We sell a series of collectable tin toys under our own brand and have them made under contract. The next one is a wind-up tin toy robot that walks, sold boxed through gift and toy shops.

1. Volume: 20,000 a year in all. Several printed designs will share one body, so tooling must not change between them.
2. Height: 180 mm, within 2 mm, to match the shelf series.
3. With its key in place it fits our carton, 200 x 110 x 60 mm inside.
4. Mass with key: no more than 160 g.
5. Wound by hand with a key that comes out. Full winding takes no more than six turns and never more than 0.12 N m.
6. It walks in visible, rocking steps: about two double steps a second on average, and about three when freshly wound.
7. One winding gives at least 20 seconds and 0.5 m on a smooth table.
8. It stands on a 10 degree slope, facing any way.
9. The arms can be posed by hand, each by itself, and stay where they are put up to 30 degrees from hanging.
10. The fully wound key withstands a child's twist of 0.34 N m without damage.
11. It meets EN 71-1 for children of three and over, with attention to sharp edges and to gaps that could trap a finger.
12. It is used indoors and dry, and handled with bare hands.
13. A repairer can reach the works and close the toy again without spoiling the printed surfaces.
14. Cost: no more than 11 euros ex works, without the carton.

Processes and suppliers are open.

# The design

## What a walk costs in torque

The toy will weigh 120 to 140 g, say 1.4 N. To rock it, something must push one side up while the far foot stays down. With the push 19 mm from the middle and the far foot's outer edge 35 mm out, that takes 1.4 x 35/54 = 0.9 N.

The other load case is the child: 0.34 N m on the wound key, over three times what winding needs. That sizes the arbor, main wheel and motor mounting.

## How a stiff-legged robot takes a step

| Option | Result |
|---|---|
| Wheels in the feet | It rolls and takes no steps (need 6) |
| Legs swinging on hips | With one foot up, the weight must lie over the other. Each sole must reach past the middle, so the soles must interlock, and the hips open and close a gap near fingers |
| Fixed legs, a bar through each sole | Both feet stay broad and the legs closed. **Chosen** |

Each bar hangs inside a leg on a crank of 1.5 mm throw. The two cranks stand half a turn apart. A slot in the bar rides on a fixed peg 23.3 mm above the crankshaft, and the tip is 90.9 mm below that peg. The tip therefore sweeps 3 x 90.9/23.3 = 11.7 mm and reaches 1.4 mm below the sole. It lifts its side, pushes back and withdraws.

The bar is 0.8 mm steel, 2.8 mm wide. A 1.2 x 16 mm slot in the foot's top guides it sideways, and the bar never leaves this slot.

## One ribbon, three gear stages

The ribbon is spring steel, 14 x 0.2 mm, with about 600 mm at work. It gives 20 N mm a turn, so five turns give 100 N mm. Bending stress is 6 x 100/(14 x 0.2²) = 1,070 MPa on average.

The gears are module 0.4, at 50:10, 36:12 and 30:8.

| Shaft | Wound, no losses | Child's twist plus spring | Speed, wound |
|---|---|---|---|
| Arbor | 100 N mm | 440 N mm | 12 rpm |
| Second | 20 | 88 | 60 |
| Crank | 6.7 | 29 | 180 |
| Governor | 1.8 | 7.8 | 675 |

The crank needs 0.9 N x 1.5 mm = 1.35 N mm, which is 20 N mm at the arbor. With gear and floor friction I allow 34. The last 1.7 turns then do no walking, and the first 3.3 give 3.3 x 15 = 50 double steps, or 25 seconds at two a second.

## Holding the pace

Without a brake the surplus torque spends itself in a rush. An air vane of 10 mm radius moves at only 0.7 m/s at 675 rpm, and its drag is negligible. A five-pointed star wheel therefore rocks a pallet, and the inertia of a balance with a 9 mm bob resists with the square of the speed. The balance swings outside the right motor plate.

## Keeping the winding out of the tin

Shafts borne in the torso walls would save two plates. But they would run in 0.22 mm sheet across 49 mm, and the works could not be taken out whole. Two 0.5 mm brass plates, 22 mm apart, carry everything instead. Steel pivots run oiled in their punched holes, and leaving out bushes serves the price.

The plates' tangs go through the torso floor at 26 mm spacing, so a child's twist loads them with 340/26 = 13 N. The floor is 0.4 mm for that reason. Two stays on the right plate bear in the torso's corners and take the push on the key.

Three spring leaves on the arbor drive the main wheel through windows and ride out during winding. A backward twist adds to the spring's torque. The main wheel is 0.8 mm thick: 44 N on a tooth gives about 390 MPa, where 0.5 mm would give about 620. It is hard-rolled brass, which yields at about 430; half-hard would give way at about 360.

## Tin that is printed flat

All prints share the dies, so the sheet is printed before it is formed, and only ink changes. Screws would need bosses, and solder would burn the print. Folded tabs need neither and cost only hand time. The shells are 0.22 mm; 0.30 mm would add about 27 g and could use up the mass margin.

## Arms beside a turning key

The key turns while the toy walks, with about 100/19 = 5 N at its wing tips. The forearm is 7.6 mm thick so that the wings pass outside it; at the upper arm's 10.8 mm they would foul. The shank sits 4 mm forward of the shoulder, and the left arm stands 11 degrees back, behind it.

One 2 mm rod carries both arms. A coil spring in each gap presses its arm against the rod's flattened end with about 4.4 N. Friction is 4.4 x 0.2 x 1.65 = 1.5 N mm, against an arm's 2 N mm when level, so an arm holds to about 45 degrees.

## Pieces and how they are made

| Pieces | Material | Process and what it asks |
|---|---|---|
| Torso, head shell and floor, legs | Steel DC01 | Progressive stamping; straight folds, tabs left open until fitting, a station that presses the burrs of flaps and tabs flat |
| Face, ears, neck, cap, arms, feet | Steel DC01 | Drawing; rounded edges, the tabs' burrs pressed flat |
| Soles, pillars, pallet, balance, walking bars, shield | Steel DC01 | Blanking; flat |
| Claws, key shank | Steel DC01, nickel | Stamping and folding |
| Key wing | Mild steel S235, nickel | Stamping, embossed neck |
| Motor plates, wheels, star | Brass C260 | Stamping; the main wheel from hard-rolled strip |
| Arbor, crankshaft, pallet staff | Steel C10C | Cold heading; little waste at this volume |
| Pinions | Steel C10C | Turning and hobbing; room for the hob beside the teeth |
| Mainspring, ratchet | Spring steel | Coiling; stamping |
| Shoulder rod; springs | Brass C260, nickel; stainless 304 | Wire forming |
| Cranks | Acetal | Moulding; one crank fits both ends |

The only bought parts are two M2 washers to ISO 7089, which retain the bars. There is no wiring.

## Putting it together, and opening it

1. Build the motor on the right plate. The left plate goes on over one pivot after another, then over the pillars.
2. Add balance, cranks and bars.
3. Tab the legs to the floor, feed the bars down them and tab in the motor.
4. Fit the feet with the bar tips in view, then the soles.
5. Close the torso, fit the arms, lower it over the motor and fold four tabs under the floor.
6. Add the head and key.

A repairer pulls out the key, unfolds those four tabs, out of sight underneath, and lifts the torso off.

## Against the brief

| Need | Verdict |
|---|---|
| 1 Volume, shared tooling | Met: only ink changes |
| 2 Height | Met: 180.4 mm over the crown tabs |
| 3 Carton | Met: 180.4 x 97 x 48 mm |
| 4 Mass | Estimated 120 to 140 g; to be weighed |
| 5 Winding | Five turns: met. The spring gives 0.10 N m, but the ratchet's clicks and friction add to it; to be tested |
| 6 Pace | Two on average, three wound, with the head rocking about 180 x 1.4/54 = 4.7 mm to each side; to be tested |
| 7 Walk | Estimated 25 s and 0.59 m; to be tested |
| 8 Slope | About atan(24/90) = 15 degrees; to be tested |
| 9 Arms | Missed by the left arm while the key is in: it cannot hang straight or swing past it. Otherwise about 45 degrees; to be tested. To the buyer: is posing it with the key out enough, or must the arms shrink from 70 to about 40 mm below the rod, to end above the shank? |
| 10 Child's twist | Wheel teeth about 390 MPa, under a tenth below yield, and ratchet roots an estimated 1,230 MPa, close to their strength; both to be tested by a backward twist of the wound key. A forward twist puts all 340 N mm on the ribbon's hook and loop; their stress is still to be worked out, and the twist tested |
| 11 EN 71-1 | To be tested, above all the cut edges of the flaps. Their burrs and the tabs' are pressed flat on the side toward the wall, at the cost of another die station; no release while an edge is sharp. Finger gaps are open too: the turning key's lobes pass 42 - 38.1 = 3.9 mm outside the forearm. If the standard's probes find a trap there, the wings must move |
| 12 Dry use, bare hands | Outer faces are printed, plated or stainless, but the printed sheet's cut edges stay bare steel; to be tested for rust from handling |
| 13 Repair | Met: four hidden tabs; they will stand only a few foldings |
| 14 Cost | Not costed; dies, pieces and hand time must be priced before release. Tabs, unbushed plates, headed shafts and the common crank serve it |

Three weak spots stay open. On floors that grip, the toy yaws and may go only about 0.4 m; if a smooth table does the same, the pegs must sit nearer the crankshaft for a longer sweep. The worst coil of the mainspring sees an estimated 1,275 MPa, close to its strength; if repeated winding sets or breaks it, the ribbon must be thinner and the walk worked out anew. Nothing stops a backward twist of the key, which drives the gears; a slip clutch would add parts and cost and isn't in the model yet, but must go in if the twist does damage.

The model below still lacks shorter arms, if the buyer wants them: only the arm dies wait for the answer.

design.py (build123d, millimetres) builds the pieces and their assembly, and ends with product, the parts list, where each made piece names the folder of its shop programs. Its other words: bodies: what moves as one, the first standing still; joins: how the copies of a body hold; joints: a tree, each at 0 in the pose drawn; loops: pins that close a linkage; couples: gears, screws, belts and cables; followers: pushed along until they touch; springs: their two ends; order: each copy with the way it comes from, and how far; show: about six seconds of the product at work; comes_out: pulls right out; along: threaded on before the wire is fixed; pushed: stays until it is moved on; bends: pressed aside as the other moves; yearly: how many are made in a year; spec: the ratings, loads, sizes and flows of such a product. Part 1 of 2:

FILE: design.py
"""A key-wound tinplate robot that walks on two bars hidden in its legs."""
from itertools import accumulate
from math import acos, atan2, copysign, cos, degrees, hypot, pi, radians, sin, sqrt, tan

from build123d import *


# Tinplate, tabs and slots
TIN = 0.22
FOLD_R = 0.5  # inside the upright folds
TAB_R = 0.15  # inside tabs and flaps
TIP_R = 0.8  # corners of tabs and flaps
NIP = 0.1  # between a cut edge and the tab that turns round it
TAB_W, TAB_L = 3, 2.2
SLOT_W, SLOT_PLAY = 0.5, 0.3
FLAP_L = 3.7
RUN_OUT = 2  # a drawn wall is this much longer before it is trimmed

# Feet
FOOT_W, FOOT_L, FOOT_H, TOE_W, FOOT_CORNER = 31.6, 48, 7.5, 14.4, 3.6
RIM_H, RIM_STEP, RIM_R, STEP_R, FOOT_EDGE_R, FOOT_DRAFT = 2.9, 1.3, 0.75, 0.5, 1, 4
SOLE_TAB_W, SOLE_TAB_L = 9, 2.8
GUIDE_W, GUIDE_L = 1.2, 16  # the slot in the foot's top, which the walking bar never leaves
FUNNEL_DEPTH, FUNNEL_SLOPE, FUNNEL_R = 0.65, 30, 0.5
BAR_SLOT_W, BAR_SLOT_L = 2.8, 18  # the bar passes floor and sole without touching them

# Legs
LEG_PITCH, LEG_W, LEG_D = 38.5, 9.5, 20
LEG_TAB_Y = 5.5
LEG_FLAPS = ((0.3, 5.5), (11, 38.5))  # from and to, above the foot
LEG_TABS = ((6, 10.5), (39, 44))

# Torso
TORSO_Z, TORSO_W, TORSO_H = 60, 49, 76
TORSO_D = 35
WAIST_FLAP_W, WAIST_FLAP_H = 30, 3.8
LIP_GAP_X, LIP_GAP_W, LIP_END, CAP_TAB_W, CAP_TAB_L = 8, 5, 1.5, 4.2, 1.2
LIP_L, SIDE_LIP_END = 2.5, 3
BACK_FLAPS = ((3, 19.5), (26.5, 63.5), (70.5, 74.5))
BACK_TABS = ((20, 26), (64, 70))
FLOOR_T, FLOOR_TAB_Y = 0.4, -13.5  # the floor takes the winding torque
KEYHOLE_D = 7
CAP_H, CAP_STEP_H, CAP_MARGIN, CAP_TOP_W, CAP_TOP_D, CAP_CORNER, CAP_R = 5.2, 1.5, 1.5, 30, 24, 2.5, 0.75

# Neck and head
NECK_D, NECK_H, NECK_R = 21.5, 2.6, 1.25
NECK_TAB_X, NECK_TAB_W = 7, 4
HEAD_W, HEAD_H = 30, 36.5
HEAD_D, FACE_SIDE, FACE_TOP = 26, 4.5, 6
CROWN_TAB_X, CROWN_TAB_W, CROWN_TAB_BACK = 7, 4.5, 3.5
CHIN_BAR, CHIN_WINDOW_W, CHIN_WINDOW_H, CHIN_TAB_W = 0.8, 4.4, 1.5, 3.8
CHEEK_TAB_H, CHEEK_TAB_BACK = 3.2, 2.6
BROW = (7.6, 30, 10.2, 2.4, 0.45)  # x, z, width, height, relief
EYE = (7.3, 23.8, 8.6, 5.4, 0.55)
MOUTH = (0, 5.9, 13, 5.6, 0.7)
RELIEF_SLOPE, RELIEF_CORNER = 45, 1
NOSE_TOP, NOSE_BASE, NOSE_CONE, NOSE_LEAN, NOSE_SINK, NOSTRIL_W = 23, 11.2, 20, 12, 0.1, 6.6
EAR_D, EAR_H, EAR_R, EAR_Z, EAR_TAB_W = 13.6, 3.4, 1.5, 23.4, 2.5

# Shoulders and arms; an arm's heights count from the shoulder rod
SHOULDER_Z, SHOULDER_GAP = 128.4, 6  # with the rod centred
ROD_D, ROD_HOLE = 2, 2.2
PADDLE_W, PADDLE_T, PADDLE_L = 3.6, 0.9, 3
COIL_D, COIL_WIRE, COIL_TURNS, COIL_FREE = 3.7, 0.4, 5, 9.5
ARM_TOP, ELBOW_TOP, ELBOW_END, WRIST = 7, -24.5, -29, -54
UPPER_ARM_T, ELBOW_T, FOREARM_T, UPPER_ARM_D, FOREARM_D = 10.8, 10.2, 7.6, 17.5, 13.5
ARM_CORNER, ARM_EDGE_R, ELBOW_R = 2, 1.2, 3
LID_H, LID_R, LID_SLOT_W = 3.3, 0.5, 0.8
ARM_RIM, LID_PLAY, LID_DRAFT = 0.3, 0.2, 1
ARM_TABS = ((UPPER_ARM_D, -3), (FOREARM_D, -43))  # the arm's depth there, and the height
CLAW_T, CLAW_NECK, CLAW_D, CLAW_BORE, CLAW_MOUTH, CLAW_Z, CLAW_FLARE_Z = 1, 5, 12.5, 8, 4, -64, -56.5
CLAW_TANG_Z = -48
LEFT_ARM_SWING, RIGHT_ARM_SWING = 11, -4

# Key
KEY_Z, KEY_T, KEY_SHANK_END, KEY_SEAM = 83.5, 1, 34.5, 0.1
KEY_Y, KEY_SQUARE, KEY_PLAY, KEY_SHANK_START = -4, 3, 0.2, 13
WING_NECK_X, WING_NECK_W, WING_BACK_X, LOBE_X, LOBE_Z, LOBE_D = 38, 7.5, 52, 48.7, 12.4, 13.4
SWELL_X, SWELL_L, SWELL_W, SWELL_H = 35.5, 3, 1.3, 0.9  # the shank's blend into the wing is an embossed rib
WING_T, WING_LAP, WING_TONGUE, DIMPLE_D, DIMPLE_DEPTH = 1.2, 2, 5, 1.5, 0.5

# Spring motor
PLATE_T, PLATE_GAP, PLATE_D, PLATE_H, PLATE_CORNER, PLATE_TANG_Y = 0.5, 22, 33.5, 38, 3, 13
PLATE_TOP = ((PLATE_D / 2, 6), (10.5, 30), (0, PLATE_H), (-9, PLATE_H), (-PLATE_D / 2, 20.5))  # its corners, from the back over to the front
STAY_Y, STAY_Z, STAY_W, OIL_HOLE, OIL_HOLE_D = 9, 26.5, 9, (7.5, 9.5), 8
PLATE_WINDOWS, PLATE_WINDOW_R, PLATE_WINDOW_D = 6, 6.6, 5
PILLAR_T, PILLAR_W, GUARD_R, GUARD_ANGLES, LOW_PILLAR = 1.2, 4, 12, (90, 210, 15), (11, 3.5)
TANG_W, TANG_HEAD_W, TANG_HEAD_H, TANG_PLAY, TANG_POINT = 2.5, 3.6, 0.5, 0.1, 0.6
MODULE, PRESSURE_ANGLE, SHIFT, BACKLASH = 0.4, 20, 0.3, 0.04
MAIN_TEETH, SECOND_PINION_TEETH = 50, 10
SECOND_TEETH, CRANK_PINION_TEETH = 36, 12
CRANK_TEETH, GOVERNOR_TEETH = 30, 8
SECOND_ANGLE, GOVERNOR_ANGLE, PALLET_ANGLE = -40, 200, 105  # seen from the shaft before
WHEEL_T, MAIN_WHEEL_T, WHEEL_PLAY, END_PLAY, PIVOT_PLAY, PRESS, LEAD_IN = 0.5, 0.8, 0.1, 0.25, 0.1, 0.05, 0.3  # every pressed seat is knurled
PIVOT_D, PIVOT_L, SPINDLE_D = 1.5, 1.5, 2.2
SECOND_PIVOT_L, GOVERNOR_PIVOT_L, STAFF_PIVOT_L = 3.6, 3, 2.4  # the left plate goes on over one pivot after another, and over the pillars last
MAIN_WHEEL_X, SECOND_WHEEL_X, CRANK_WHEEL_X = -5.7, -8.9, -7.4  # each wheel's face toward the robot's right
SECOND_PINION_L, GOVERNOR_PINION_X, GOVERNOR_PINION_L = 4.2, -8.5, 3
SECOND_BORE, CRANK_BORE, STAR_BORE, SEAT_L, STAKE_RIM = 3, 3.8, 2.3, 1.7, 0.3
STAR_POINTS, STAR_R, STAR_ROOT_R, STAR_TIP_R, STAR_T = 5, 4.5, 2.4, 0.3, 0.8
PALLET_CENTRES, PALLET_T, PALLET_HUB_D, PALLET_ARM_W = 7.4, 1.2, 6.2, 1.5
STAFF_D, STAFF_PIVOT_D, STAFF_COLLAR_D, STAFF_COLLAR_L, BALANCE_GAP = 2.2, 1.8, 3.8, 1, 1.8
PALLET_BORE, PALLET_FLAT, BALANCE_BORE, BALANCE_FLAT = 2.55, 1, 1.5, 0.5  # flats count from the axis
NIB_R, NIB_L, ENTRY_ANGLE, EXIT_ANGLE = 4.6, 2.3, 70, -38  # the nibs are a point and a half apart, and both trail
BOB_D, BOB_REACH, BOB_ANGLE = 9, 13.5, 86
JOURNAL_D, CORE_D, ARBOR_PIVOT_D, SQUARE_CORNERS, ARBOR_END = 4, 7, 3.2, 3.8, 23
WHEEL_SEAT_D, CLICK_SQUARE, CLICK_CORNERS = 5.5, 4, 5.3
COLLAR_D, COLLAR_L, SHIELD_D = 8.5, 1.1, 21
GROOVE_W, GROOVE_DEPTH, GROOVE_LIP, HOOK_L = 1, 1.6, 0.5, 0.75  # the hook reaches deeper than the room under the second coil
LUG_W, LUG_H, LUG_L = 2, 0.6, 0.4
RIBBON_W, RIBBON_T, RIBBON_BEND_R, LOOP_ARC = 14, 0.2, 0.8, 135  # 20 N mm for each turn of the key
RIBBON_PITCH, RIBBON_COILS = 0.52, 13  # so that no coil sees over 1300 MPa when wound
WINDING_TURNS = 5  # then the ribbon is tight on its core
CLICKS, CLICK_T, CLICK_R, CLICK_W, CLICK_HUB_D, CLICK_ARC, CLICK_TIP_L, CLICK_ANGLE = 3, 0.3, 6.5, 2, 8, 110, 1.2, 35
CLICK_ROOT_R = 0.7  # where each leaf and its spoke leave the hub
WINDOWS, WINDOW_L, WINDOW_W = 9, 2.2, 2.8

# Walking drive
CRANKSHAFT_D, CRANKSHAFT_BODY_D, CRANKSHAFT_L, CRANK_SEAT_D, CRANK_FLAT, CRANK_GAP = 2.5, 3.2, 34, 2.3, 0.75, 0.6
PINION_BORE, PINION_LEAD, THROW = 2.6, 0.15, 1.5
CRANK_HUB_D, CRANK_WEB_D, CRANK_WEB_T, CRANKPIN_D, CRANK_DRAFT, CRANK_PRESS = 5.5, 7.5, 1.5, 2.8, 1, 0.06
STUD_D, STUD_HEAD_D, STUD_HEAD_H = 2, 3.6, 0.8
BAR_T, BAR_W, BAR_EYE_D, BAR_PLAY = 0.8, 2.8, 6.5, 0.2
PEG_Y, PEG_Z, PEG_W, PEG_L, PEG_RELIEF = 6, 31, 4, 10.5, 1  # bent out of each motor plate, above the torso floor; the bar rocks and slides on it
PEG_SLOT_L, PEG_SLOT_WALL = 5.6, 1.4
RETAINER_BORE, RETAINER_D, RETAINER_T = 2.2, 5, 0.3  # washer ISO 7089 M2

# Places that follow from the sizes
LEG_X, LEG_H = LEG_PITCH / 2, TORSO_Z - FLOOR_T - FOOT_H
LEDGE_H = TORSO_H - 2 * TIN
WALL_H = LEDGE_H - TIN - TAB_R - NIP
CAP_Z = TORSO_Z + LEDGE_H
NECK_Z = CAP_Z + CAP_H
HEAD_Z = NECK_Z + NECK_H + TIN
ARM_X = TORSO_W / 2 + SHOULDER_GAP
PLATE_X = PLATE_GAP / 2
SHOULDER_X = PLATE_X - END_PLAY  # where the motor's shafts step down to their pivots
MAIN_CENTRES = MODULE * (MAIN_TEETH + SECOND_PINION_TEETH) / 2
SECOND_CENTRES = MODULE * (SECOND_TEETH + CRANK_PINION_TEETH) / 2
CRANK_CENTRES = MODULE * (CRANK_TEETH + GOVERNOR_TEETH) / 2


def polar(radius, angle, centre=(0, 0)):
    return (centre[0] + radius * cos(radians(angle)), centre[1] + radius * sin(radians(angle)))


ARBOR = (KEY_Y, KEY_Z)  # the shafts, as y and z
SECOND = polar(MAIN_CENTRES, SECOND_ANGLE, ARBOR)
CRANK_ANGLE = -degrees(acos(-SECOND[0] / SECOND_CENTRES))  # puts the crankshaft over the legs
CRANK = polar(SECOND_CENTRES, CRANK_ANGLE, SECOND)
GOVERNOR = polar(CRANK_CENTRES, GOVERNOR_ANGLE, CRANK)
PALLET = polar(PALLET_CENTRES, PALLET_ANGLE, GOVERNOR)
PILLARS = [*((polar(GUARD_R, a, ARBOR), a + 90) for a in GUARD_ANGLES), ((LOW_PILLAR[0], TORSO_Z + LOW_PILLAR[1]), 0)]
BAR_UP, BAR_DOWN = TORSO_Z + PEG_Z - CRANK[1], CRANK[1] - NIP
BAR_LEAN = degrees(atan2(THROW, BAR_UP))
CRANK_START, CRANK_END = PLATE_X + PLATE_T + CRANK_GAP, LEG_X - BAR_T / 2 - END_PLAY
RETAINER_X = LEG_X + BAR_T / 2 + END_PLAY
SOCKET = KEY_SQUARE + KEY_PLAY
CLICK_X = MAIN_WHEEL_X - CLICK_T
COLLAR_X = MAIN_WHEEL_X + MAIN_WHEEL_T + WHEEL_PLAY
CORE_X = COLLAR_X + COLLAR_L
RIBBON_X = SHOULDER_X - RIBBON_W / 2
BALANCE_X = -PLATE_X - PLATE_T - BALANCE_GAP - PALLET_T
SIGNS = (-1, 1)


def across(y):
    """The plane of x and z, at that y."""
    return Plane.XZ.offset(-y)


def fold(plane, points, width, t=TIN, r=TAB_R, tip=TIP_R, unfold=0):
    """A bent strip whose middle runs through the points. Its last corners are round; unfold leaves so many of its last bends straight."""
    path = [Vector(p) for p in points]
    for _ in range(unfold):
        a, b, c = path[-3:]
        turn = radians((b - a).get_angle(c - b))
        path[-2:] = [b + (b - a).normalized() * ((c - b).length - (r + t / 2) * (2 * tan(turn / 2) - turn))]
    left = [Vector(0, 0, 1).cross(b - a).normalized() for a, b in zip(path, path[1:])]
    mitres = [left[0], *((m + n) / (1 + m.dot(n)) for m, n in zip(left, left[1:])), left[-1]]
    with BuildPart() as strip:
        with BuildSketch(plane):
            sides = {s: [p + m * s * t / 2 for p, m in zip(path, mitres)] for s in SIGNS}
            with BuildLine():
                Polyline(*sides[-1], *reversed(sides[1]), close=True)
            make_face()
            for k, (m, n) in enumerate(zip(left, left[1:]), 1):
                for s in SIGNS:
                    fillet(vertices().sort_by_distance(sides[s][k])[0], r if s * m.cross(n).Z > 0 else r + t)
        extrude(amount=width / 2, both=True)
        if tip:
            fillet([strip.edges().sort_by(lambda e: (e.center() - plane.from_local_coords(path[-1] + Vector(0, 0, s * width / 2))).length)[0] for s in SIGNS], tip)
    return strip.part


def edges_at(part, axis, position):
    """The edges that lie wholly in the plane at that position along the axis."""
    k = (Axis.X, Axis.Y, Axis.Z).index(axis)
    return part.edges().filter_by(lambda e: all(abs(tuple(e @ u)[k] - position) < 1e-4 for u in (0, 0.5, 1)))


def block(x, y, z):
    """A box between the ends given along each axis."""
    with BuildPart() as box:
        with Locations((sum(x) / 2, sum(y) / 2, sum(z) / 2)):
            Box(*(abs(b - a) for a, b in (x, y, z)))
    return box.part


def link(a, b, width):
    """A flat bar with round ends about two points."""
    with BuildSketch() as bar:
        SlotCenterPoint((Vector(a) + Vector(b)) / 2, b, width)
    return bar.sketch


def flatted(diameter, flat):
    """A circle with one flat, at that distance along x."""
    with BuildSketch() as outline:
        Circle(diameter / 2)
        split(bisect_by=Plane.YZ.offset(flat), keep=Keep.BOTTOM)
    return outline.sketch


# Feet and legs

def foot_outline(inset):
    with BuildSketch() as outline:
        Polygon((-TOE_W / 2, -FOOT_L / 2), (TOE_W / 2, -FOOT_L / 2), (FOOT_W / 2, 0), (TOE_W / 2, FOOT_L / 2), (-TOE_W / 2, FOOT_L / 2), (-FOOT_W / 2, 0), align=None)
        if inset:
            offset(amount=-inset, kind=Kind.INTERSECTION)
        fillet(outline.vertices(), FOOT_CORNER - inset)
    return outline.sketch


def foot_form(inset):
    """The drawn foot's outside, or with an inset of one thickness its inside."""
    with BuildPart() as form:
        with BuildSketch(Plane.XY.offset(-TAB_L - RUN_OUT)):
            add(foot_outline(inset))
        extrude(amount=TAB_L + RUN_OUT + RIM_H - inset)
        fillet(edges_at(form, Axis.Z, RIM_H - inset), RIM_R - inset)
        with BuildSketch(Plane.XY.offset(RIM_H - inset)):
            add(foot_outline(RIM_STEP + inset))
        extrude(amount=FOOT_H - RIM_H, taper=FOOT_DRAFT)
        fillet(edges_at(form, Axis.Z, FOOT_H - inset), FOOT_EDGE_R - inset)
        step = form.faces().filter_by(Plane.XY).sort_by(Axis.Z)[1]
        fillet(step.inner_wires()[0].edges(), STEP_R + inset)
        with BuildSketch(Plane.XY.offset(FOOT_H - inset)):  # a funnel that leads the walking bar into its slot
            lead = FUNNEL_DEPTH / tan(radians(FUNNEL_SLOPE)) + inset * tan(radians(FUNNEL_SLOPE / 2))
            RectangleRounded(GUIDE_W + 2 * lead, GUIDE_L + 2 * lead, TIN + lead)
        extrude(amount=-FUNNEL_DEPTH, taper=90 - FUNNEL_SLOPE, mode=Mode.SUBTRACT)
        fillet(form.faces().filter_by(Plane.XY).sort_by(Axis.Z)[-1].inner_wires()[0].edges(), FUNNEL_R + TIN - inset)
    return form.part


LEG_SLOTS = [(sx * (LEG_W - TIN) / 2, sy * LEG_TAB_Y) for sx in SIGNS for sy in SIGNS]


def make_foot(folded=True):
    with BuildPart() as foot:
        add(foot_form(0))
        add(foot_form(TIN), mode=Mode.SUBTRACT)
        split(bisect_by=Plane.XY.offset(2 * TIN))
        with BuildSketch(Plane.XY.offset(FOOT_H)):
            with Locations(*LEG_SLOTS):
                Rectangle(SLOT_W, TAB_W + SLOT_PLAY)
            RectangleRounded(GUIDE_W, GUIDE_L, TIN)
        extrude(amount=-2 * FUNNEL_DEPTH, mode=Mode.SUBTRACT)
        for s in SIGNS:  # tabs under toe and heel
            y = s * (FOOT_L - TIN) / 2
            add(fold(Plane.YZ, [(y, 2 * TIN), (y, TIN / 2), (y - s * SOLE_TAB_L, TIN / 2)], SOLE_TAB_W, unfold=not folded))
    return foot.part


def make_sole():
    with BuildPart() as sole:
        with BuildSketch():
            add(foot_outline(0))
            with GridLocations(0, FOOT_L, 1, 2):
                Rectangle(SOLE_TAB_W + SLOT_PLAY, 2 * (TIN + NIP), mode=Mode.SUBTRACT)
            SlotOverall(BAR_SLOT_L, BAR_SLOT_W, rotation=90, mode=Mode.SUBTRACT)
        extrude(amount=TIN)
    return sole.part


def leg_end_tabs(side, folded):
    """Two tabs into the foot and two into the torso floor, on the leg's outer (1) or inner (-1) wall."""
    x = side * (LEG_W - TIN) / 2
    return [fold(across(s * LEG_TAB_Y), [(x, root), (x, z), (x - side * TAB_L, z)], TAB_W, unfold=not folded)
            for s in SIGNS for root, z in ((0, -1.5 * TIN), (LEG_H, LEG_H + FLOOR_T + TIN / 2))]


def make_leg_channel(folded=True):
    edge, x, y = -LEG_W / 2 + TIN + NIP, (LEG_W - TIN) / 2, (LEG_D - TIN) / 2
    with BuildPart() as channel:
        add(fold(Plane.XY.offset(LEG_H / 2), [(edge, -y), (x, -y), (x, y), (edge, y)], LEG_H, r=FOLD_R, tip=0))
        for s in SIGNS:
            for low, high in LEG_TABS:
                add(fold(Plane.XY.offset((low + high) / 2), [(edge, s * y), (-x - TIN, s * y), (-x - TIN, s * (y - TAB_L))], high - low, unfold=not folded))
        add(leg_end_tabs(1, folded))
    return channel.part


def make_leg_cover(folded=True):
    edge, x, y = LEG_D / 2 - TIN - NIP, -(LEG_W - TIN) / 2, (LEG_D + TIN) / 2
    with BuildPart() as cover:
        with BuildSketch(Plane.YZ.offset(-LEG_W / 2)):
            Rectangle(2 * edge, LEG_H, align=(Align.CENTER, Align.MIN))
        extrude(amount=TIN)
        for s in SIGNS:
            for low, high in LEG_FLAPS:
                add(fold(Plane.XY.offset((low + high) / 2), [(x, s * edge), (x, s * y), (x + FLAP_L, s * y)], high - low, tip=1.5 * TIP_R))
        add(leg_end_tabs(-1, folded))
    return cover.part


# Torso

def make_torso_floor():
    half_w, half_d, flap_y = TORSO_W / 2 - TIN - NIP, TORSO_D / 2 + NIP - FLOOR_T / 2, TORSO_D / 2 + NIP + FLOOR_T / 2
    with BuildPart() as floor:
        with BuildSketch():
            RectangleRounded(2 * half_w, 2 * half_d, FOLD_R)
            with GridLocations(LEG_PITCH, 0, 2, 1):
                with Locations(*LEG_SLOTS):
                    Rectangle(SLOT_W, TAB_W + SLOT_PLAY, mode=Mode.SUBTRACT)
                SlotOverall(BAR_SLOT_L, BAR_SLOT_W, rotation=90, mode=Mode.SUBTRACT)
            with GridLocations(2 * half_w, 2 * LEG_TAB_Y, 2, 2):  # the outer slots are open to the edge
                Rectangle(SLOT_W, TAB_W + SLOT_PLAY, mode=Mode.SUBTRACT)
            with Locations((-LEG_X, TORSO_D / 2), (LEG_X, TORSO_D / 2)):  # for the back's tabs
                Rectangle(TAB_W + SLOT_PLAY, 2 * (TIN + NIP), mode=Mode.SUBTRACT)
            with GridLocations(PLATE_GAP + PLATE_T, 2 * PLATE_TANG_Y, 2, 2):  # the motor's tangs
                Rectangle(PLATE_T + SLOT_PLAY, TAB_W + SLOT_PLAY, mode=Mode.SUBTRACT)
        extrude(amount=-FLOOR_T)
        for s in SIGNS:
            add(fold(Plane.YZ, [(s * (half_d - TIN), -FLOOR_T / 2), (s * flap_y, -FLOOR_T / 2), (s * flap_y, WAIST_FLAP_H)], WAIST_FLAP_W, t=FLOOR_T, r=FLOOR_T / 2, tip=1.5 * TIP_R))
    return floor.part


def lip(plane, wall, width):
    """A lip on the top edge of the wall at that place, turned in as a ledge for the cap."""
    return fold(plane, [(wall, WALL_H), (wall, LEDGE_H - TIN / 2), (wall - copysign(LIP_L - TIN / 2, wall), LEDGE_H - TIN / 2)], width, tip=SLOT_W)


def cap_tab(plane, wall, folded):
    """A tab that stands between two lips and is folded down on the cap's flange."""
    return fold(plane, [(wall, WALL_H), (wall, TORSO_H - TIN / 2), (wall - copysign(CAP_TAB_L - TIN / 2, wall), TORSO_H - TIN / 2)], CAP_TAB_W, tip=SLOT_W, unfold=not folded)


def floor_tab(plane, wall, folded):
    """A tab on the wall's lower edge, folded under the floor."""
    under = -FLOOR_T - TIN / 2
    return fold(plane, [(wall, 0), (wall, under), (wall - copysign(TAB_L, wall), under)], TAB_W, unfold=not folded)


def top_edge(wall, folded):
    """Three lips and two tabs, along the front or the back."""
    inner, outer, end = LIP_GAP_X - LIP_GAP_W / 2, LIP_GAP_X + LIP_GAP_W / 2, TORSO_W / 2 - LIP_END
    return [*(lip(Plane.YZ.offset((a + b) / 2), wall, b - a) for a, b in ((-end, -outer), (-inner, inner), (outer, end))),
            *(cap_tab(Plane.YZ.offset(s * LIP_GAP_X), wall, folded) for s in SIGNS)]


def make_torso_front(folded=True):
    x, y, edge = (TORSO_W - TIN) / 2, (TORSO_D - TIN) / 2, TORSO_D / 2 - TIN - NIP
    with BuildPart() as front:
        add(fold(Plane.XY.offset(WALL_H / 2), [(-x, edge), (-x, -y), (x, -y), (x, edge)], WALL_H, r=FOLD_R, tip=0))
        with BuildSketch(Plane.YZ):
            with Locations((0, SHOULDER_Z - TORSO_Z)):
                Circle(ROD_HOLE / 2)
        extrude(amount=TORSO_W, both=True, mode=Mode.SUBTRACT)
        with BuildSketch(Plane.YZ):
            with Locations((KEY_Y, KEY_Z - TORSO_Z)):
                Circle(KEYHOLE_D / 2)
        extrude(amount=TORSO_W, mode=Mode.SUBTRACT)
        add(top_edge(-y, folded))
        far, relief = TORSO_D / 2 - SIDE_LIP_END, (LIP_GAP_W - CAP_TAB_W) / 2
        for s in SIGNS:
            corner = [(s * (TORSO_W / 2 - LIP_END + relief), -y), (s * x, -y), (s * x, -far - relief)]  # it stands on, up round the cap's corner
            add(fold(Plane.XY.offset((WALL_H + TORSO_H) / 2), corner, TORSO_H - WALL_H, r=FOLD_R, tip=0))
            add(lip(Plane.XZ, s * x, 2 * far))
            for low, high in BACK_TABS:
                add(fold(Plane.XY.offset((low + high) / 2), [(s * x, edge), (s * x, y + TIN), (s * (x - TAB_L), y + TIN)], high - low, unfold=not folded))
            add(floor_tab(across(FLOOR_TAB_Y), s * x, folded))
    return front.part


def make_torso_back(folded=True):
    x, y, edge = (TORSO_W + TIN) / 2, (TORSO_D - TIN) / 2, TORSO_W / 2 - TIN - NIP
    with BuildPart() as back:
        with BuildSketch(across(TORSO_D / 2)):
            Rectangle(2 * edge, WALL_H, align=(Align.CENTER, Align.MIN))
        extrude(amount=TIN)
        for s in SIGNS:
            for low, high in BACK_FLAPS:
                add(fold(Plane.XY.offset((low + high) / 2), [(s * edge, y), (s * x, y), (s * x, y - FLAP_L)], high - low, tip=1.5 * TIP_R))
            add(floor_tab(Plane.YZ.offset(s * LEG_X), y, folded))
        add(top_edge(y, folded))
    return back.part


def cap_form(inset):
    """The cap on its flange: a low step, sloping sides and a flat top."""
    w, d = TORSO_W - 2 * CAP_MARGIN, TORSO_D - 2 * CAP_MARGIN
    rise = CAP_H - CAP_STEP_H
    slopes = [atan2(rise, (w - CAP_TOP_W) / 2), atan2(rise, (d - CAP_TOP_D) / 2)]
    with BuildPart() as form:
        with BuildSketch(Plane.XY.offset(TIN - inset)):
            RectangleRounded(w - 2 * inset, d - 2 * inset, CAP_CORNER - inset)
        extrude(amount=CAP_H - TIN)
        for plane, size, slope in ((Plane.XZ, w, slopes[0]), (Plane.YZ, d, slopes[1])):
            with BuildSketch(plane):
                eave, ridge = CAP_STEP_H - inset / cos(slope), size / 2 * tan(slope)
                Polygon((-size, eave - ridge), (size, eave - ridge), (0, eave + ridge), align=None)
            extrude(amount=w, both=True, mode=Mode.INTERSECT)
        fillet(form.edges().filter_by(lambda e: min((e @ u).Z for u in (0, 1)) > TIN and abs((e % 0.5).Z) < 0.9), CAP_R - inset)
        add(block((-w, w), (-d, d), (-RUN_OUT - inset, TIN - inset)))
        fillet(form.faces().filter_by(Plane.XY).sort_by(Axis.Z)[1].inner_wires()[0].edges(), TIN + inset)
    return form.part


def neck_slots():
    with BuildSketch() as slots:
        with GridLocations(2 * NECK_TAB_X, 0, 2, 1):
            Rectangle(SLOT_W, NECK_TAB_W + SLOT_PLAY)
    return slots.sketch


def make_shoulder_cap():
    with BuildPart() as cap:
        add(cap_form(0))
        add(cap_form(TIN), mode=Mode.SUBTRACT)
        with BuildSketch():
            RectangleRounded(TORSO_W - 2 * (TIN + NIP), TORSO_D - 2 * (TIN + NIP), FOLD_R)
            add(neck_slots(), mode=Mode.SUBTRACT)
        extrude(amount=CAP_H + RUN_OUT, both=True, mode=Mode.INTERSECT)
    return cap.part


# Neck and head

def cup_form(diameter, height, radius, inset):
    """A round cup's outside or inside, with its closed end at z = height."""
    with BuildPart() as form:
        with BuildSketch(Plane.XY.offset(height - inset)):
            Circle(diameter / 2 - inset)
        extrude(amount=-(height - inset + TAB_L + 2 * RUN_OUT))
        fillet(form.edges().sort_by(Axis.Z)[-1], radius - inset)
    return form.part


def make_neck():
    with BuildPart() as neck:
        add(cup_form(NECK_D, NECK_H, NECK_R, 0))
        add(cup_form(NECK_D, NECK_H, NECK_R, TIN), mode=Mode.SUBTRACT)
        split(bisect_by=Plane.XY)
        extrude(neck_slots(), amount=2 * NECK_H, mode=Mode.SUBTRACT)
    return neck.part


EAR_TAB_AT = EAR_D / 2 - 0.7 * TIN


def make_ear(folded=True):
    with BuildPart() as ear:
        add(cup_form(EAR_D, EAR_H, EAR_R, 0))
        add(cup_form(EAR_D, EAR_H, EAR_R, TIN), mode=Mode.SUBTRACT)
        split(bisect_by=Plane.XY)
        for s in SIGNS:
            add(fold(Plane.YZ, [(s * EAR_TAB_AT, 0), (s * EAR_TAB_AT, -1.5 * TIN), (s * (EAR_TAB_AT - TAB_L), -1.5 * TIN)], EAR_TAB_W, unfold=not folded))
    return ear.part


def face_form(inset):
    """The face with its brows, eyes, nose and mouth, and the flanges run on past their edges."""
    front = -HEAD_D / 2 + inset
    with BuildPart() as form:
        add(block((-HEAD_W / 2 + inset, HEAD_W / 2 - inset), (front, 0), (-4 * RUN_OUT + inset, HEAD_H - inset)))
        fillet(form.edges().filter_by(lambda e: e.center().Y < 0), FOLD_R + TIN - inset)
        shrink = 2 * inset * tan(radians(90 - RELIEF_SLOPE) / 2)
        for x, z, width, height, relief in (BROW, EYE, MOUTH):
            with BuildSketch(across(front)):
                with Locations(*{(-x, z), (x, z)}):
                    RectangleRounded(width - shrink, height - shrink, RELIEF_CORNER - shrink / 2)
            extrude(amount=relief, taper=RELIEF_SLOPE)
            fillet(edges_at(form, Axis.Y, front - relief), FOLD_R - inset)
        axis = Vector(0, sin(radians(NOSE_LEAN)), -cos(radians(NOSE_LEAN)))
        apex = Vector(0, -HEAD_D / 2 + NOSE_SINK, NOSE_TOP) + axis * inset / sin(radians(NOSE_CONE))
        length = 1.2 * (NOSE_TOP - NOSE_BASE)
        with BuildPart(mode=Mode.PRIVATE) as nose:
            with Locations(Plane(apex, x_dir=(1, 0, 0), z_dir=axis)):
                Cone(0, length * tan(radians(NOSE_CONE)), length, align=(Align.CENTER, Align.CENTER, Align.MIN))
            split(bisect_by=Plane.XY.offset(NOSE_BASE + inset))
        add(nose.part)
    return form.part


def chin_window():
    with BuildSketch() as window:
        with Locations((0, CHIN_BAR + CHIN_WINDOW_H / 2)):
            RectangleRounded(CHIN_WINDOW_W, CHIN_WINDOW_H, TIN)
    return window.sketch


CROWN_TAB_Y = -HEAD_D / 2 + CROWN_TAB_BACK


def make_face_panel():
    front, corner = -HEAD_D / 2, FOLD_R + 2 * TIN
    with BuildPart() as face:
        add(face_form(0))
        add(face_form(TIN), mode=Mode.SUBTRACT)
        with BuildSketch(Plane.YZ):  # the flanges' depths
            Polygon((front - FACE_TOP, 0), (front + FACE_SIDE, 0), (front + FACE_SIDE, HEAD_H - corner), (front + FACE_TOP, HEAD_H - corner),
                    (front + FACE_TOP, HEAD_H + TIN), (front - FACE_TOP, HEAD_H + TIN), align=None)
        extrude(amount=HEAD_W, both=True, mode=Mode.INTERSECT)
        with BuildSketch(Plane.XZ):
            with Locations((-HEAD_W / 2, HEAD_H), (HEAD_W / 2, HEAD_H)):  # open corners
                Rectangle(2 * corner, 2 * corner)
            with Locations((0, NOSE_BASE + TIN / 2)):  # the nose is cut open below
                Rectangle(NOSTRIL_W, SLOT_W)
            add(chin_window())
        extrude(amount=HEAD_D, mode=Mode.SUBTRACT)
        with BuildSketch(Plane.XY.offset(HEAD_H)):
            with Locations((-CROWN_TAB_X, CROWN_TAB_Y), (CROWN_TAB_X, CROWN_TAB_Y)):
                Rectangle(CROWN_TAB_W + SLOT_PLAY, SLOT_W)
        extrude(amount=-2 * TIN, mode=Mode.SUBTRACT)
    return face.part


def make_head_shell(folded=True):
    x, y, top = HEAD_W / 2 - 1.5 * TIN, (HEAD_D - TIN) / 2, HEAD_H - 1.5 * TIN
    front, wall_h, crown_w = -HEAD_D / 2 + TIN + FOLD_R, HEAD_H - 4 * TIN, HEAD_W - 8 * TIN
    with BuildPart() as shell:
        add(fold(Plane.XY.offset(wall_h / 2), [(-x, front), (-x, y), (x, y), (x, front)], wall_h, r=TIN, tip=0))
        add(fold(Plane.YZ, [(y, wall_h), (y, top), (y - TAB_L, top)], crown_w, r=TIN, tip=0))
        add(block((-x - TIN / 2, x + TIN / 2), (CROWN_TAB_Y + 2 * TIN, y - 3 * TIN), (top - TIN / 2, top + TIN / 2)))
        for s in SIGNS:
            over = HEAD_H + TIN / 2
            add(fold(Plane.YZ.offset(s * CROWN_TAB_X), [(CROWN_TAB_Y + TAB_L, top), (CROWN_TAB_Y, top), (CROWN_TAB_Y, over + TAB_R), (CROWN_TAB_Y - TAB_L, over + TAB_R)], CROWN_TAB_W, unfold=not folded))
            cheek, turn = s * (HEAD_W / 2 + NIP + TIN / 2), wall_h + TAB_R + TIN / 2  # out through the face's open corner and down over its flange
            add(fold(across(-HEAD_D / 2 + CHEEK_TAB_BACK), [(s * x, wall_h - TIN), (s * x, turn), (cheek, turn), (cheek, turn - CHEEK_TAB_H)], TAB_W, unfold=0 if folded else 2))
        with BuildSketch(Plane.YZ):  # the ears' slots
            with Locations((0, EAR_Z - EAR_TAB_AT), (0, EAR_Z + EAR_TAB_AT)):
                Rectangle(EAR_TAB_W + SLOT_PLAY, SLOT_W)
        extrude(amount=HEAD_W, both=True, mode=Mode.SUBTRACT)
        with BuildSketch(Plane.XZ):
            add(chin_window())
        extrude(amount=-HEAD_D, mode=Mode.SUBTRACT)
    return shell.part


def make_head_floor(folded=True):
    half_w, half_d, z = HEAD_W / 2 + NIP - TAB_R, HEAD_D / 2 + NIP - TAB_R, -TIN / 2
    root = NECK_TAB_X + 2 * TIN
    with BuildPart() as floor:
        with BuildSketch():
            RectangleRounded(2 * half_w, 2 * half_d, FOLD_R)
            RectangleRounded(2 * root, NECK_TAB_W + 2 * SLOT_W, TIN, mode=Mode.SUBTRACT)  # the neck tabs come out of this
        extrude(amount=-TIN)
        for s in SIGNS:
            y, x, under = s * (HEAD_D / 2 + NIP + TIN / 2), s * (HEAD_W / 2 + NIP + TIN / 2), -NECK_H - 2.5 * TIN
            add(fold(Plane.YZ, [(s * (half_d - TIN), z), (y, z), (y, CHIN_BAR + TIN / 2), (y - s * TAB_L, CHIN_BAR + TIN / 2)], CHIN_TAB_W, unfold=0 if folded else 2))
            add(fold(across(-HEAD_D / 2 + CHEEK_TAB_BACK), [(s * (half_w - TIN), z), (x, z), (x, CHEEK_TAB_H)], TAB_W))
            add(fold(Plane.XZ, [(s * root, z), (s * NECK_TAB_X, z), (s * NECK_TAB_X, under), (s * (NECK_TAB_X - TAB_L), under)], NECK_TAB_W, unfold=not folded))
    return floor.part


# Arms: the shoulder rod is the x axis, and x = 0 is the face toward the torso

def arm_outline(inset):
    upper, lower = UPPER_ARM_D / 2, FOREARM_D / 2
    half = [(lower, WRIST), (lower, ELBOW_END), (upper, ELBOW_TOP), (upper, ARM_TOP)]
    with BuildSketch() as outline:
        Polygon(*half, *((-y, z) for y, z in reversed(half)), align=None)
        if inset:
            offset(amount=-inset, kind=Kind.INTERSECTION)
        wrist, hollow, elbow, shoulder = outline.vertices().group_by(Axis.Y)
        fillet(wrist + shoulder, ARM_CORNER - inset)
        fillet(hollow, ELBOW_R + inset)
        fillet(elbow, ELBOW_R - inset)
    return outline.sketch


def arm_form(inset):
    """The outer shell's outside or inside: a thick upper arm that steps down to the forearm."""
    start, low, high = -TAB_L - 2 * RUN_OUT, WRIST - RUN_OUT, ARM_TOP + RUN_OUT
    with BuildPart() as form:
        with BuildSketch(Plane.YZ.offset(start)):
            add(arm_outline(inset))
        extrude(amount=UPPER_ARM_T - start + RUN_OUT)
        with BuildSketch(Plane.XZ) as side:
            Polygon((2 * start, low), (FOREARM_T, low), (FOREARM_T, ELBOW_END), (ELBOW_T, ELBOW_TOP), (UPPER_ARM_T, high), (2 * start, high), align=None)
            if inset:
                offset(amount=-inset, kind=Kind.INTERSECTION)
            _, hollow, elbow, _ = side.vertices().group_by(Axis.Y)
            fillet(hollow, ELBOW_R + inset)
            fillet(elbow, ELBOW_R - inset)
        extrude(amount=UPPER_ARM_D, both=True, mode=Mode.INTERSECT)
        walls = form.faces().filter_by(lambda f: f.bounding_box().min.X < 0).edges()
        fillet(walls.filter_by(lambda e: min((e @ 0).X, (e @ 1).X) > 0), ARM_EDGE_R - inset)
    return form.part


LID_SLOTS = [(s * (depth + NIP - LID_SLOT_W) / 2, z) for depth, z in ARM_TABS for s in SIGNS]


def make_outer_arm_shell(folded=True):
    with BuildPart() as shell:
        add(arm_form(0))
        add(arm_form(TIN), mode=Mode.SUBTRACT)
        split(bisect_by=Plane.YZ.offset(ARM_RIM))
        add(block((0, LID_H + CLAW_T), (-(CLAW_NECK + SLOT_PLAY) / 2, (CLAW_NECK + SLOT_PLAY) / 2), (WRIST - TIN, WRIST + 2 * TIN)), mode=Mode.SUBTRACT)
        for depth, z in ARM_TABS:
            for s in SIGNS:
                y = s * (depth - TIN) / 2
                add(fold(Plane.XY.offset(z), [(ARM_RIM, y), (-TIN / 2, y), (-TIN / 2, y - s * TAB_L)], TAB_W, unfold=not folded))
    return shell.part


def lid_form(inset):
    """The inner shell's outside or inside; its wall opens toward the rim and goes over the outer shell's."""
    with BuildPart() as form:
        with BuildSketch(Plane.YZ.offset(inset)):
            add(arm_outline(inset - TIN - LID_PLAY))
        extrude(amount=LID_H - inset + 2 * RUN_OUT, taper=-LID_DRAFT)
        fillet(edges_at(form, Axis.X, inset), LID_R - inset)
    return form.part


def make_inner_arm_shell():
    with BuildPart() as lid:
        add(lid_form(0))
        add(lid_form(TIN), mode=Mode.SUBTRACT)
        split(bisect_by=Plane.YZ.offset(LID_H), keep=Keep.BOTTOM)
        with BuildSketch(Plane.YZ):
            Circle(ROD_HOLE / 2)
            with Locations(*LID_SLOTS):
                Rectangle(LID_SLOT_W, TAB_W + SLOT_PLAY)
            with Locations((0, CLAW_TANG_Z)):
                Rectangle(TANG_W + TANG_PLAY, CLAW_T + TANG_PLAY)
        extrude(amount=LID_H, mode=Mode.SUBTRACT)
    return lid.part


def tang(sheet, spread):
    """A pointed tang that rises along y from a shoulder through a sheet; spread, it has a head of the same volume."""
    with BuildSketch() as outline:
        Rectangle(TANG_W, sheet + (TANG_HEAD_H if spread else (TANG_HEAD_H * TANG_HEAD_W + TANG_POINT**2) / TANG_W), align=(Align.CENTER, Align.MIN))
        if spread:
            with Locations((0, sheet)):
                Rectangle(TANG_HEAD_W, TANG_HEAD_H, align=(Align.CENTER, Align.MIN))
        else:
            chamfer(outline.vertices().group_by(Axis.Y)[-1], TANG_POINT)
    return outline.sketch


def make_claw(spread=True):
    x = LID_H + CLAW_T / 2
    with BuildPart() as claw:
        with BuildSketch(Plane.YZ.offset(LID_H)) as hand:
            with Locations((0, CLAW_Z)):
                Circle(CLAW_D / 2)
            flare = polar(CLAW_D / 2, 30, (0, CLAW_Z))
            Polygon((-flare[0], flare[1]), flare, (CLAW_NECK / 2, CLAW_FLARE_Z), (CLAW_NECK / 2, WRIST), (-CLAW_NECK / 2, WRIST), (-CLAW_NECK / 2, CLAW_FLARE_Z), align=None)
            with Locations((0, CLAW_Z)):
                Circle(CLAW_BORE / 2, mode=Mode.SUBTRACT)
                Rectangle(CLAW_MOUTH, CLAW_D, align=(Align.CENTER, Align.MAX), mode=Mode.SUBTRACT)
            fillet(hand.vertices().filter_by(lambda v: abs(abs(v.X) - CLAW_MOUTH / 2) < 1e-4), TIP_R)
        extrude(amount=CLAW_T)
        add(fold(Plane.XZ, [(x, WRIST), (x, CLAW_TANG_Z), (TIN, CLAW_TANG_Z)], CLAW_NECK, t=CLAW_T, r=CLAW_T / 2, tip=0))
        with BuildSketch(Plane((TIN, 0, CLAW_TANG_Z), x_dir=(0, 1, 0), z_dir=(0, 0, 1))):
            add(tang(TIN, spread))
        extrude(amount=CLAW_T / 2, both=True)
    return claw.part


ROD_GRIP = ARM_X + TIN
ROD_L = 2 * (ROD_GRIP + PADDLE_W * PADDLE_T * PADDLE_L / (pi * ROD_D**2 / 4))  # the wire before its ends are flattened


def make_shoulder_rod(flattened=True):
    with BuildPart() as rod:
        Cylinder(ROD_D / 2, 2 * ROD_GRIP if flattened else ROD_L)
        if flattened:
            with Locations(*((0, 0, s * (ROD_GRIP + PADDLE_L / 2)) for s in SIGNS)):
                Box(PADDLE_W, PADDLE_T, PADDLE_L)
    return rod.part


def make_shoulder_spring():
    with BuildPart() as spring:
        with BuildSketch():
            Circle(COIL_D / 2)
            Circle(COIL_D / 2 - COIL_WIRE, mode=Mode.SUBTRACT)
        extrude(amount=SHOULDER_GAP)
    return spring.part


# What turns about an axis across the body is built along z, which stands for the robot's x

DIMPLE_X = KEY_SHANK_END - WING_LAP - WING_TONGUE / 2


def make_key_shank(staked=True):  # folded apart from the wing and staked to it
    mid, length = (SOCKET + KEY_T) / 2, KEY_SHANK_END - KEY_SHANK_START
    with BuildPart() as shank:
        add(fold(Plane.XY.offset(KEY_SHANK_START + length / 2), [(-mid, KEY_SEAM / 2), (-mid, mid), (mid, mid), (mid, -mid), (-mid, -mid), (-mid, -KEY_SEAM / 2)], length, t=KEY_T, r=KEY_T / 2, tip=0))
        add(block((-WING_T / 2, WING_T / 2), (-SOCKET, SOCKET), (KEY_SHANK_END - WING_LAP, KEY_SHANK_END)), mode=Mode.SUBTRACT)
        for s in SIGNS if staked else ():  # two dimples press the walls into the tongue's notches
            for y, mode in ((SOCKET / 2 + KEY_T, Mode.SUBTRACT), (SOCKET / 2, Mode.ADD)):
                with BuildSketch(across(s * y)):
                    with Locations((0, DIMPLE_X)):
                        Circle(DIMPLE_D / 2)
                extrude(amount=s * DIMPLE_DEPTH, mode=mode)
    return shank.part

def make_key_wing(embossed=True):
    neck, root = WING_NECK_W / 2, KEY_SHANK_END - WING_LAP
    reach = hypot(LOBE_Z - neck, LOBE_X - WING_NECK_X)
    touch = polar(LOBE_D / 2, degrees(atan2(WING_NECK_X - LOBE_X, neck - LOBE_Z) + acos(LOBE_D / 2 / reach)), (LOBE_Z, LOBE_X))
    with BuildPart() as wing:
        with BuildSketch(Plane.YZ) as outline:
            half = [(SOCKET / 2 + KEY_T, root), (neck, WING_NECK_X), touch, (LOBE_Z, WING_BACK_X)]
            Polygon(*half, *((-y, z) for y, z in reversed(half)), align=None)
            with Locations((-LOBE_Z, LOBE_X), (LOBE_Z, LOBE_X)):
                Circle(LOBE_D / 2)
            fillet(outline.vertices().filter_by(lambda v: min(abs(v.Y - WING_NECK_X), abs(v.Y - WING_BACK_X)) < 1e-4), 1.5 * KEY_T)
            with Locations((0, root)):
                Rectangle(SOCKET, WING_TONGUE, align=(Align.CENTER, Align.MAX))
            chamfer(outline.vertices().group_by(Axis.Y)[0], KEY_T / 2)
            with Locations((-SOCKET / 2, DIMPLE_X), (SOCKET / 2, DIMPLE_X)):
                Rectangle(2 * DIMPLE_DEPTH, DIMPLE_D, mode=Mode.SUBTRACT)
        extrude(amount=WING_T / 2, both=True)
        for x, mode in ((-WING_T / 2, Mode.ADD), (WING_T / 2, Mode.SUBTRACT)) if embossed else ():  # the swell at the neck
            with BuildSketch(Plane.YZ.offset(x)):
                with Locations((0, SWELL_X)):
                    SlotOverall(SWELL_L + 2 * SWELL_H, SWELL_W + 2 * SWELL_H, rotation=90)
            extrude(amount=-SWELL_H, taper=45, mode=mode)
    return wing.part


# Spring motor

def gear_outline(teeth, shift):
    """Involute teeth, one of them on the x axis."""
    pitch, angle = MODULE * teeth / 2, radians(PRESSURE_ANGLE)
    base, tip, root = pitch * cos(angle), pitch + MODULE * (1 + shift), pitch - MODULE * (1.25 - shift)

    def half(radius):
        roll = acos(min(base / radius, 1))
        return degrees((MODULE * (pi / 2 + 2 * shift * tan(angle)) - BACKLASH) / (2 * pitch) + tan(angle) - angle - tan(roll) + roll)

    start = max(base, root)
    flank = (start, (start + tip) / 2, tip)
    with BuildSketch() as outline:
        with BuildLine():
            for k in range(teeth):
                at = 360 * k / teeth
                for s in SIGNS:
                    ThreePointArc(*(polar(r, at + s * half(r)) for r in flank))
                    if root < base:
                        Line(polar(root, at + s * half(root)), polar(base, at + s * half(base)))
                Line(polar(tip, at - half(tip)), polar(tip, at + half(tip)))
                Line(polar(root, at + half(root)), polar(root, at + 360 / teeth - half(root)))
        make_face()
    return outline.sketch


def tip_diameter(teeth):
    return MODULE * (teeth + 2 + 2 * SHIFT)


def wheel(teeth, bore, thickness=WHEEL_T):
    with BuildPart() as disc:
        with BuildSketch():
            add(gear_outline(teeth, -SHIFT))
            Circle(bore / 2, mode=Mode.SUBTRACT)
        extrude(amount=thickness)
    return disc.part


def make_main_wheel():
    with BuildPart() as main:
        add(wheel(MAIN_TEETH, WHEEL_SEAT_D + PIVOT_PLAY, MAIN_WHEEL_T))
        with BuildSketch():
            with PolarLocations(CLICK_R, WINDOWS):
                RectangleRounded(WINDOW_W, WINDOW_L, MAIN_WHEEL_T / 2, align=(Align.CENTER, Align.MAX))
        extrude(amount=MAIN_WHEEL_T, mode=Mode.SUBTRACT)
    return main.part


def make_second_wheel():
    return wheel(SECOND_TEETH, SECOND_BORE)


def make_crank_wheel():
    return wheel(CRANK_TEETH, CRANK_BORE)


def make_ratchet():
    """Curved leaves whose tips dip halfway into the main wheel's windows: they ride out in winding, and in running their ends butt on the windows' walls."""
    root, angle = -CLICK_TIP_L * cos(radians(CLICK_ANGLE)) - CLICK_T / 2 * sin(radians(CLICK_ANGLE)), radians(CLICK_ANGLE)
    with BuildPart() as ratchet:
        with BuildSketch():
            Circle(CLICK_R + CLICK_W / 2)
            Circle(CLICK_R - CLICK_W / 2, mode=Mode.SUBTRACT)
            Polygon((0, 0), polar(2 * CLICK_R, -CLICK_ARC), polar(3 * CLICK_R, -CLICK_ARC / 2), (2 * CLICK_R, 0), align=None, mode=Mode.INTERSECT)
            Rectangle(CLICK_R, CLICK_W, rotation=-CLICK_ARC, align=(Align.MIN, Align.MIN))
            with Locations((CLICK_R, 0)):
                Rectangle(2 * CLICK_W, -2 * root + CLICK_W, mode=Mode.SUBTRACT)
            with Locations((CLICK_R, root - CLICK_W / 2)):
                Rectangle(CLICK_W, CLICK_W / 2, align=(Align.CENTER, Align.MAX))
        extrude(amount=CLICK_T)
        add(fold(Plane.YZ.offset(CLICK_R), [(root - CLICK_W / 2, CLICK_T / 2), (root, CLICK_T / 2), (root + CLICK_TIP_L * cos(angle), CLICK_T / 2 + CLICK_TIP_L * sin(angle))],
                 CLICK_W, t=CLICK_T, r=4 * CLICK_T, tip=CLICK_T))
        add([ratchet.part.rotate(Axis.Z, 360 * k / CLICKS) for k in range(1, CLICKS)])
        with BuildSketch():
            Circle(CLICK_HUB_D / 2)
        extrude(amount=CLICK_T)
        for k in range(CLICKS):
            along = 360 * k / CLICKS - CLICK_ARC
            spoke = polar(CLICK_W / 2, along + 90, polar((CLICK_HUB_D + CLICK_W / 2) / 2, along))
            fillet(ratchet.edges().filter_by(Axis.Z).sort_by_distance((*spoke, CLICK_T / 2))[:3], CLICK_ROOT_R)
        with BuildSketch():
            RectangleRounded(CLICK_SQUARE + TANG_PLAY, CLICK_SQUARE + TANG_PLAY, CLICK_T)
        extrude(amount=CLICK_T, mode=Mode.SUBTRACT)
    return ratchet.part


def turned(steps):
    """The half section of a shaft from its steps (diameter, from, to), with a lead-in at each end."""
    (d0, start, _), (d1, _, end) = steps[0], steps[-1]
    points = [(d / 2, z) for d, low, high in steps for z in (low, high)]
    return [(0, start), (d0 / 2 - LEAD_IN, start), (d0 / 2, start + LEAD_IN), *points[1:-1], (d1 / 2, end - LEAD_IN), (d1 / 2 - LEAD_IN, end), (0, end)]


def shaft(steps, teeth=None):
    """A turned shaft; with teeth, its thickest step is a pinion."""
    with BuildPart() as piece:
        with BuildSketch(Plane.XZ):
            Polygon(*turned(steps), align=None)
        revolve(axis=Axis.Z)
        if teeth:
            d, low, high = max(steps)
            with BuildSketch(Plane.XY.offset(low)):
                Circle(d)
                add(gear_outline(teeth, SHIFT), mode=Mode.SUBTRACT)
            extrude(amount=high - low, mode=Mode.SUBTRACT)
    return piece.part


def pinion_steps(seat_d, teeth, start, length, left_pivot_l):
    return [(PIVOT_D, -SHOULDER_X - PIVOT_L, -SHOULDER_X), (SPINDLE_D, -SHOULDER_X, start - SEAT_L - LEAD_IN), (seat_d, start - SEAT_L, start),
            (tip_diameter(teeth), start, start + length), (SPINDLE_D, start + length, SHOULDER_X), (PIVOT_D, SHOULDER_X, SHOULDER_X + left_pivot_l)]


SECOND_STEPS = pinion_steps(SECOND_BORE + PRESS, SECOND_PINION_TEETH, SECOND_WHEEL_X + WHEEL_T, SECOND_PINION_L, SECOND_PIVOT_L)
GOVERNOR_STEPS = pinion_steps(STAR_BORE + PRESS, GOVERNOR_TEETH, GOVERNOR_PINION_X, GOVERNOR_PINION_L, GOVERNOR_PIVOT_L)
CRANK_PINION_STEPS = [(tip_diameter(CRANK_PINION_TEETH), -SHOULDER_X, CRANK_WHEEL_X), (CRANK_BORE + PRESS, CRANK_WHEEL_X, CRANK_WHEEL_X + SEAT_L)]
PINION_SEAT = (LEAD_IN - SHOULDER_X, CRANK_WHEEL_X + SEAT_L)
CRANKSHAFT_STEPS = [(CRANK_SEAT_D, -CRANKSHAFT_L / 2, -CRANK_START), (CRANKSHAFT_D, -CRANK_START, -SHOULDER_X), (PINION_BORE + PRESS, *PINION_SEAT),
                    (CRANKSHAFT_BODY_D, PINION_SEAT[1], SHOULDER_X), (CRANKSHAFT_D, SHOULDER_X, CRANK_START), (CRANK_SEAT_D, CRANK_START, CRANKSHAFT_L / 2)]
CRANKSHAFT_FLATS = [(CRANK_FLAT, low, high) for _, low, high in (CRANKSHAFT_STEPS[0], CRANKSHAFT_STEPS[-1])]  # from the axis, from, to
PALLET_X = GOVERNOR_PINION_X - (STAR_T + PALLET_T) / 2
STAFF_COLLAR_X = PALLET_X + PALLET_T
STAFF_STEPS = [(BALANCE_BORE + PRESS, BALANCE_X - 2 * LEAD_IN, BALANCE_X + PALLET_T), (STAFF_PIVOT_D, BALANCE_X + PALLET_T, -SHOULDER_X),
               (STAFF_D, -SHOULDER_X, PALLET_X - 2 * LEAD_IN), (PALLET_BORE + PRESS, PALLET_X - LEAD_IN, STAFF_COLLAR_X), (STAFF_COLLAR_D, STAFF_COLLAR_X, STAFF_COLLAR_X + STAFF_COLLAR_L),
               (STAFF_D, STAFF_COLLAR_X + STAFF_COLLAR_L, SHOULDER_X), (STAFF_PIVOT_D, SHOULDER_X, SHOULDER_X + STAFF_PIVOT_L)]
STAFF_FLATS = [(BALANCE_FLAT, *STAFF_STEPS[0][1:]), (PALLET_FLAT, -SHOULDER_X, STAFF_COLLAR_X)]
ARBOR_STEPS = [(ARBOR_PIVOT_D, -SHOULDER_X - PIVOT_L, -SHOULDER_X), (CLICK_CORNERS, -SHOULDER_X, MAIN_WHEEL_X), (WHEEL_SEAT_D, MAIN_WHEEL_X, COLLAR_X), (COLLAR_D, COLLAR_X, CORE_X),
               (CORE_D, CORE_X, SHOULDER_X), (JOURNAL_D, SHOULDER_X, KEY_SHANK_START), (SQUARE_CORNERS, KEY_SHANK_START, ARBOR_END)]
ARBOR_SQUARES = [(CLICK_SQUARE, *ARBOR_STEPS[1][1:]), (KEY_SQUARE, *ARBOR_STEPS[-1][1:])]  # for the ratchet and for the key


def flatted_shaft(steps, flats):
    """A headed shaft with flats on its +x side."""
    with BuildPart() as piece:
        add(shaft(steps))
        for flat, low, high in flats:
            add(block((flat, CORE_D), (-CORE_D, CORE_D), (low, high)), mode=Mode.SUBTRACT)
    return piece.part


def ring_staked(pinion, bore, face, way):
    """A ring punch shaves the knurled seat and piles its metal up against the wheel's face."""
    seat_d, rim_d, shaved_l = bore + PRESS, bore + 2 * STAKE_RIM, SEAT_L - WHEEL_T - STAKE_RIM
    with BuildPart() as staked:
        add(pinion)
        with BuildSketch(Plane.XY.offset(face)):
            Circle(rim_d / 2)
            Circle(bore / 2, mode=Mode.SUBTRACT)
        extrude(amount=way * STAKE_RIM)
        with BuildSketch(Plane.XY.offset(face + way * STAKE_RIM)):
            Circle(rim_d / 2)
            Circle(sqrt(seat_d**2 - (rim_d**2 - seat_d**2) * STAKE_RIM / shaved_l) / 2, mode=Mode.SUBTRACT)
        extrude(amount=way * SEAT_L, mode=Mode.SUBTRACT)
    return staked.part


def make_second_shaft(staked=True):
    pinion = shaft(SECOND_STEPS, SECOND_PINION_TEETH)
    return ring_staked(pinion, SECOND_BORE, SECOND_WHEEL_X, -1) if staked else pinion


def make_governor_shaft():
    return shaft(GOVERNOR_STEPS, GOVERNOR_TEETH)


def make_crank_pinion(staked=True):
    with BuildPart() as pinion:
        add(shaft(CRANK_PINION_STEPS, CRANK_PINION_TEETH))
        Cylinder(PINION_BORE / 2, PLATE_GAP, mode=Mode.SUBTRACT)
        chamfer(edges_at(pinion, Axis.Z, PINION_SEAT[1]).sort_by(SortBy.RADIUS)[0], PINION_LEAD)
    return ring_staked(pinion.part, CRANK_BORE, CRANK_WHEEL_X + WHEEL_T, 1) if staked else pinion.part


def make_crankshaft():
    """The pinion is pressed up to its body, and its two flats, in line, set the cranks half a turn apart."""
    return flatted_shaft(CRANKSHAFT_STEPS, CRANKSHAFT_FLATS)


def make_star_wheel():
    with BuildPart() as star:
        with BuildSketch() as outline:
            Polygon(*(polar(STAR_ROOT_R if k % 2 else STAR_R, 180 * k / STAR_POINTS) for k in range(2 * STAR_POINTS)), align=None)
            fillet(outline.vertices(), STAR_TIP_R)
            Circle(STAR_BORE / 2, mode=Mode.SUBTRACT)
        extrude(amount=STAR_T)
    return star.part


def make_pallet():
    """The speed check: the star wheel throws its two nibs out in turn, and the balance resists that with the square of the speed."""
    star = (0, -PALLET_CENTRES)
    with BuildPart() as pallet:
        with BuildSketch():
            for angle in (ENTRY_ANGLE, EXIT_ANGLE):
                arm = [polar(NIB_R, 90 + angle, star), *(polar(NIB_R + NIB_L, 90 + a, star) for a in (angle, angle / 2)), (0, 0)]
                add([link(a, b, PALLET_ARM_W) for a, b in zip(arm, arm[1:])])
            Circle(PALLET_HUB_D / 2)
            add(flatted(PALLET_BORE, PALLET_FLAT), rotation=BOB_ANGLE - PALLET_ANGLE + 90, mode=Mode.SUBTRACT)
        extrude(amount=PALLET_T)
    return pallet.part


def make_balance():
    """It swings outside the right plate, and holds the walk to three double steps a second when wound, and two on average."""
    with BuildPart() as balance:
        with BuildSketch():
            Circle(PALLET_HUB_D / 2)
            add(link((0, 0), (BOB_REACH, 0), 2 * PALLET_ARM_W))
            with Locations((BOB_REACH, 0)):
                Circle(BOB_D / 2)
            add(flatted(BALANCE_BORE, BALANCE_FLAT), mode=Mode.SUBTRACT)
        extrude(amount=PALLET_T)
    return balance.part


def make_pallet_staff():
    """Pallet and balance each stop on a shoulder and are clocked by a flat."""
    return flatted_shaft(STAFF_STEPS, STAFF_FLATS)


GROOVE_OFFSET, GROOVE_END = RIBBON_BEND_R + GROOVE_W / 2, CORE_X + LEAD_IN  # the middle of its round end


def make_arbor(staked=True):
    with BuildPart() as arbor:
        add(shaft(ARBOR_STEPS))
        for square, low, high in ARBOR_SQUARES:
            with BuildSketch(Plane.XY.offset(low)):
                Circle(CORE_D)
                Rectangle(square, square, mode=Mode.SUBTRACT)
            extrude(amount=high - low, mode=Mode.SUBTRACT)
        for depth, taper in ((GROOVE_DEPTH, 0), (GROOVE_LIP, -45)):  # the groove for the ribbon's hook, and the chamfer that clears the hook's bend
            with BuildSketch(across(CORE_D / 2 - depth)):
                add(link((GROOVE_OFFSET, GROOVE_END), (GROOVE_OFFSET, KEY_SHANK_START), GROOVE_W))
            extrude(amount=-CORE_D / 2, taper=taper, mode=Mode.SUBTRACT)
        if staked:  # lugs that keep the ratchet against the main wheel
            add(block((-CLICK_SQUARE / 2 - LUG_H, CLICK_SQUARE / 2 + LUG_H), (-LUG_W / 2, LUG_W / 2), (CLICK_X - LUG_L, CLICK_X)))
    return arbor.part


def make_spring_shield():
    """It lies on the arbor's collar and keeps the ribbon off the second shaft's pinion."""
    with BuildPart() as shield:
        with BuildSketch():
            Circle(SHIELD_D / 2)
            Circle((CORE_D + 2 * PIVOT_PLAY) / 2, mode=Mode.SUBTRACT)
        extrude(amount=TIN)
    return shield.part
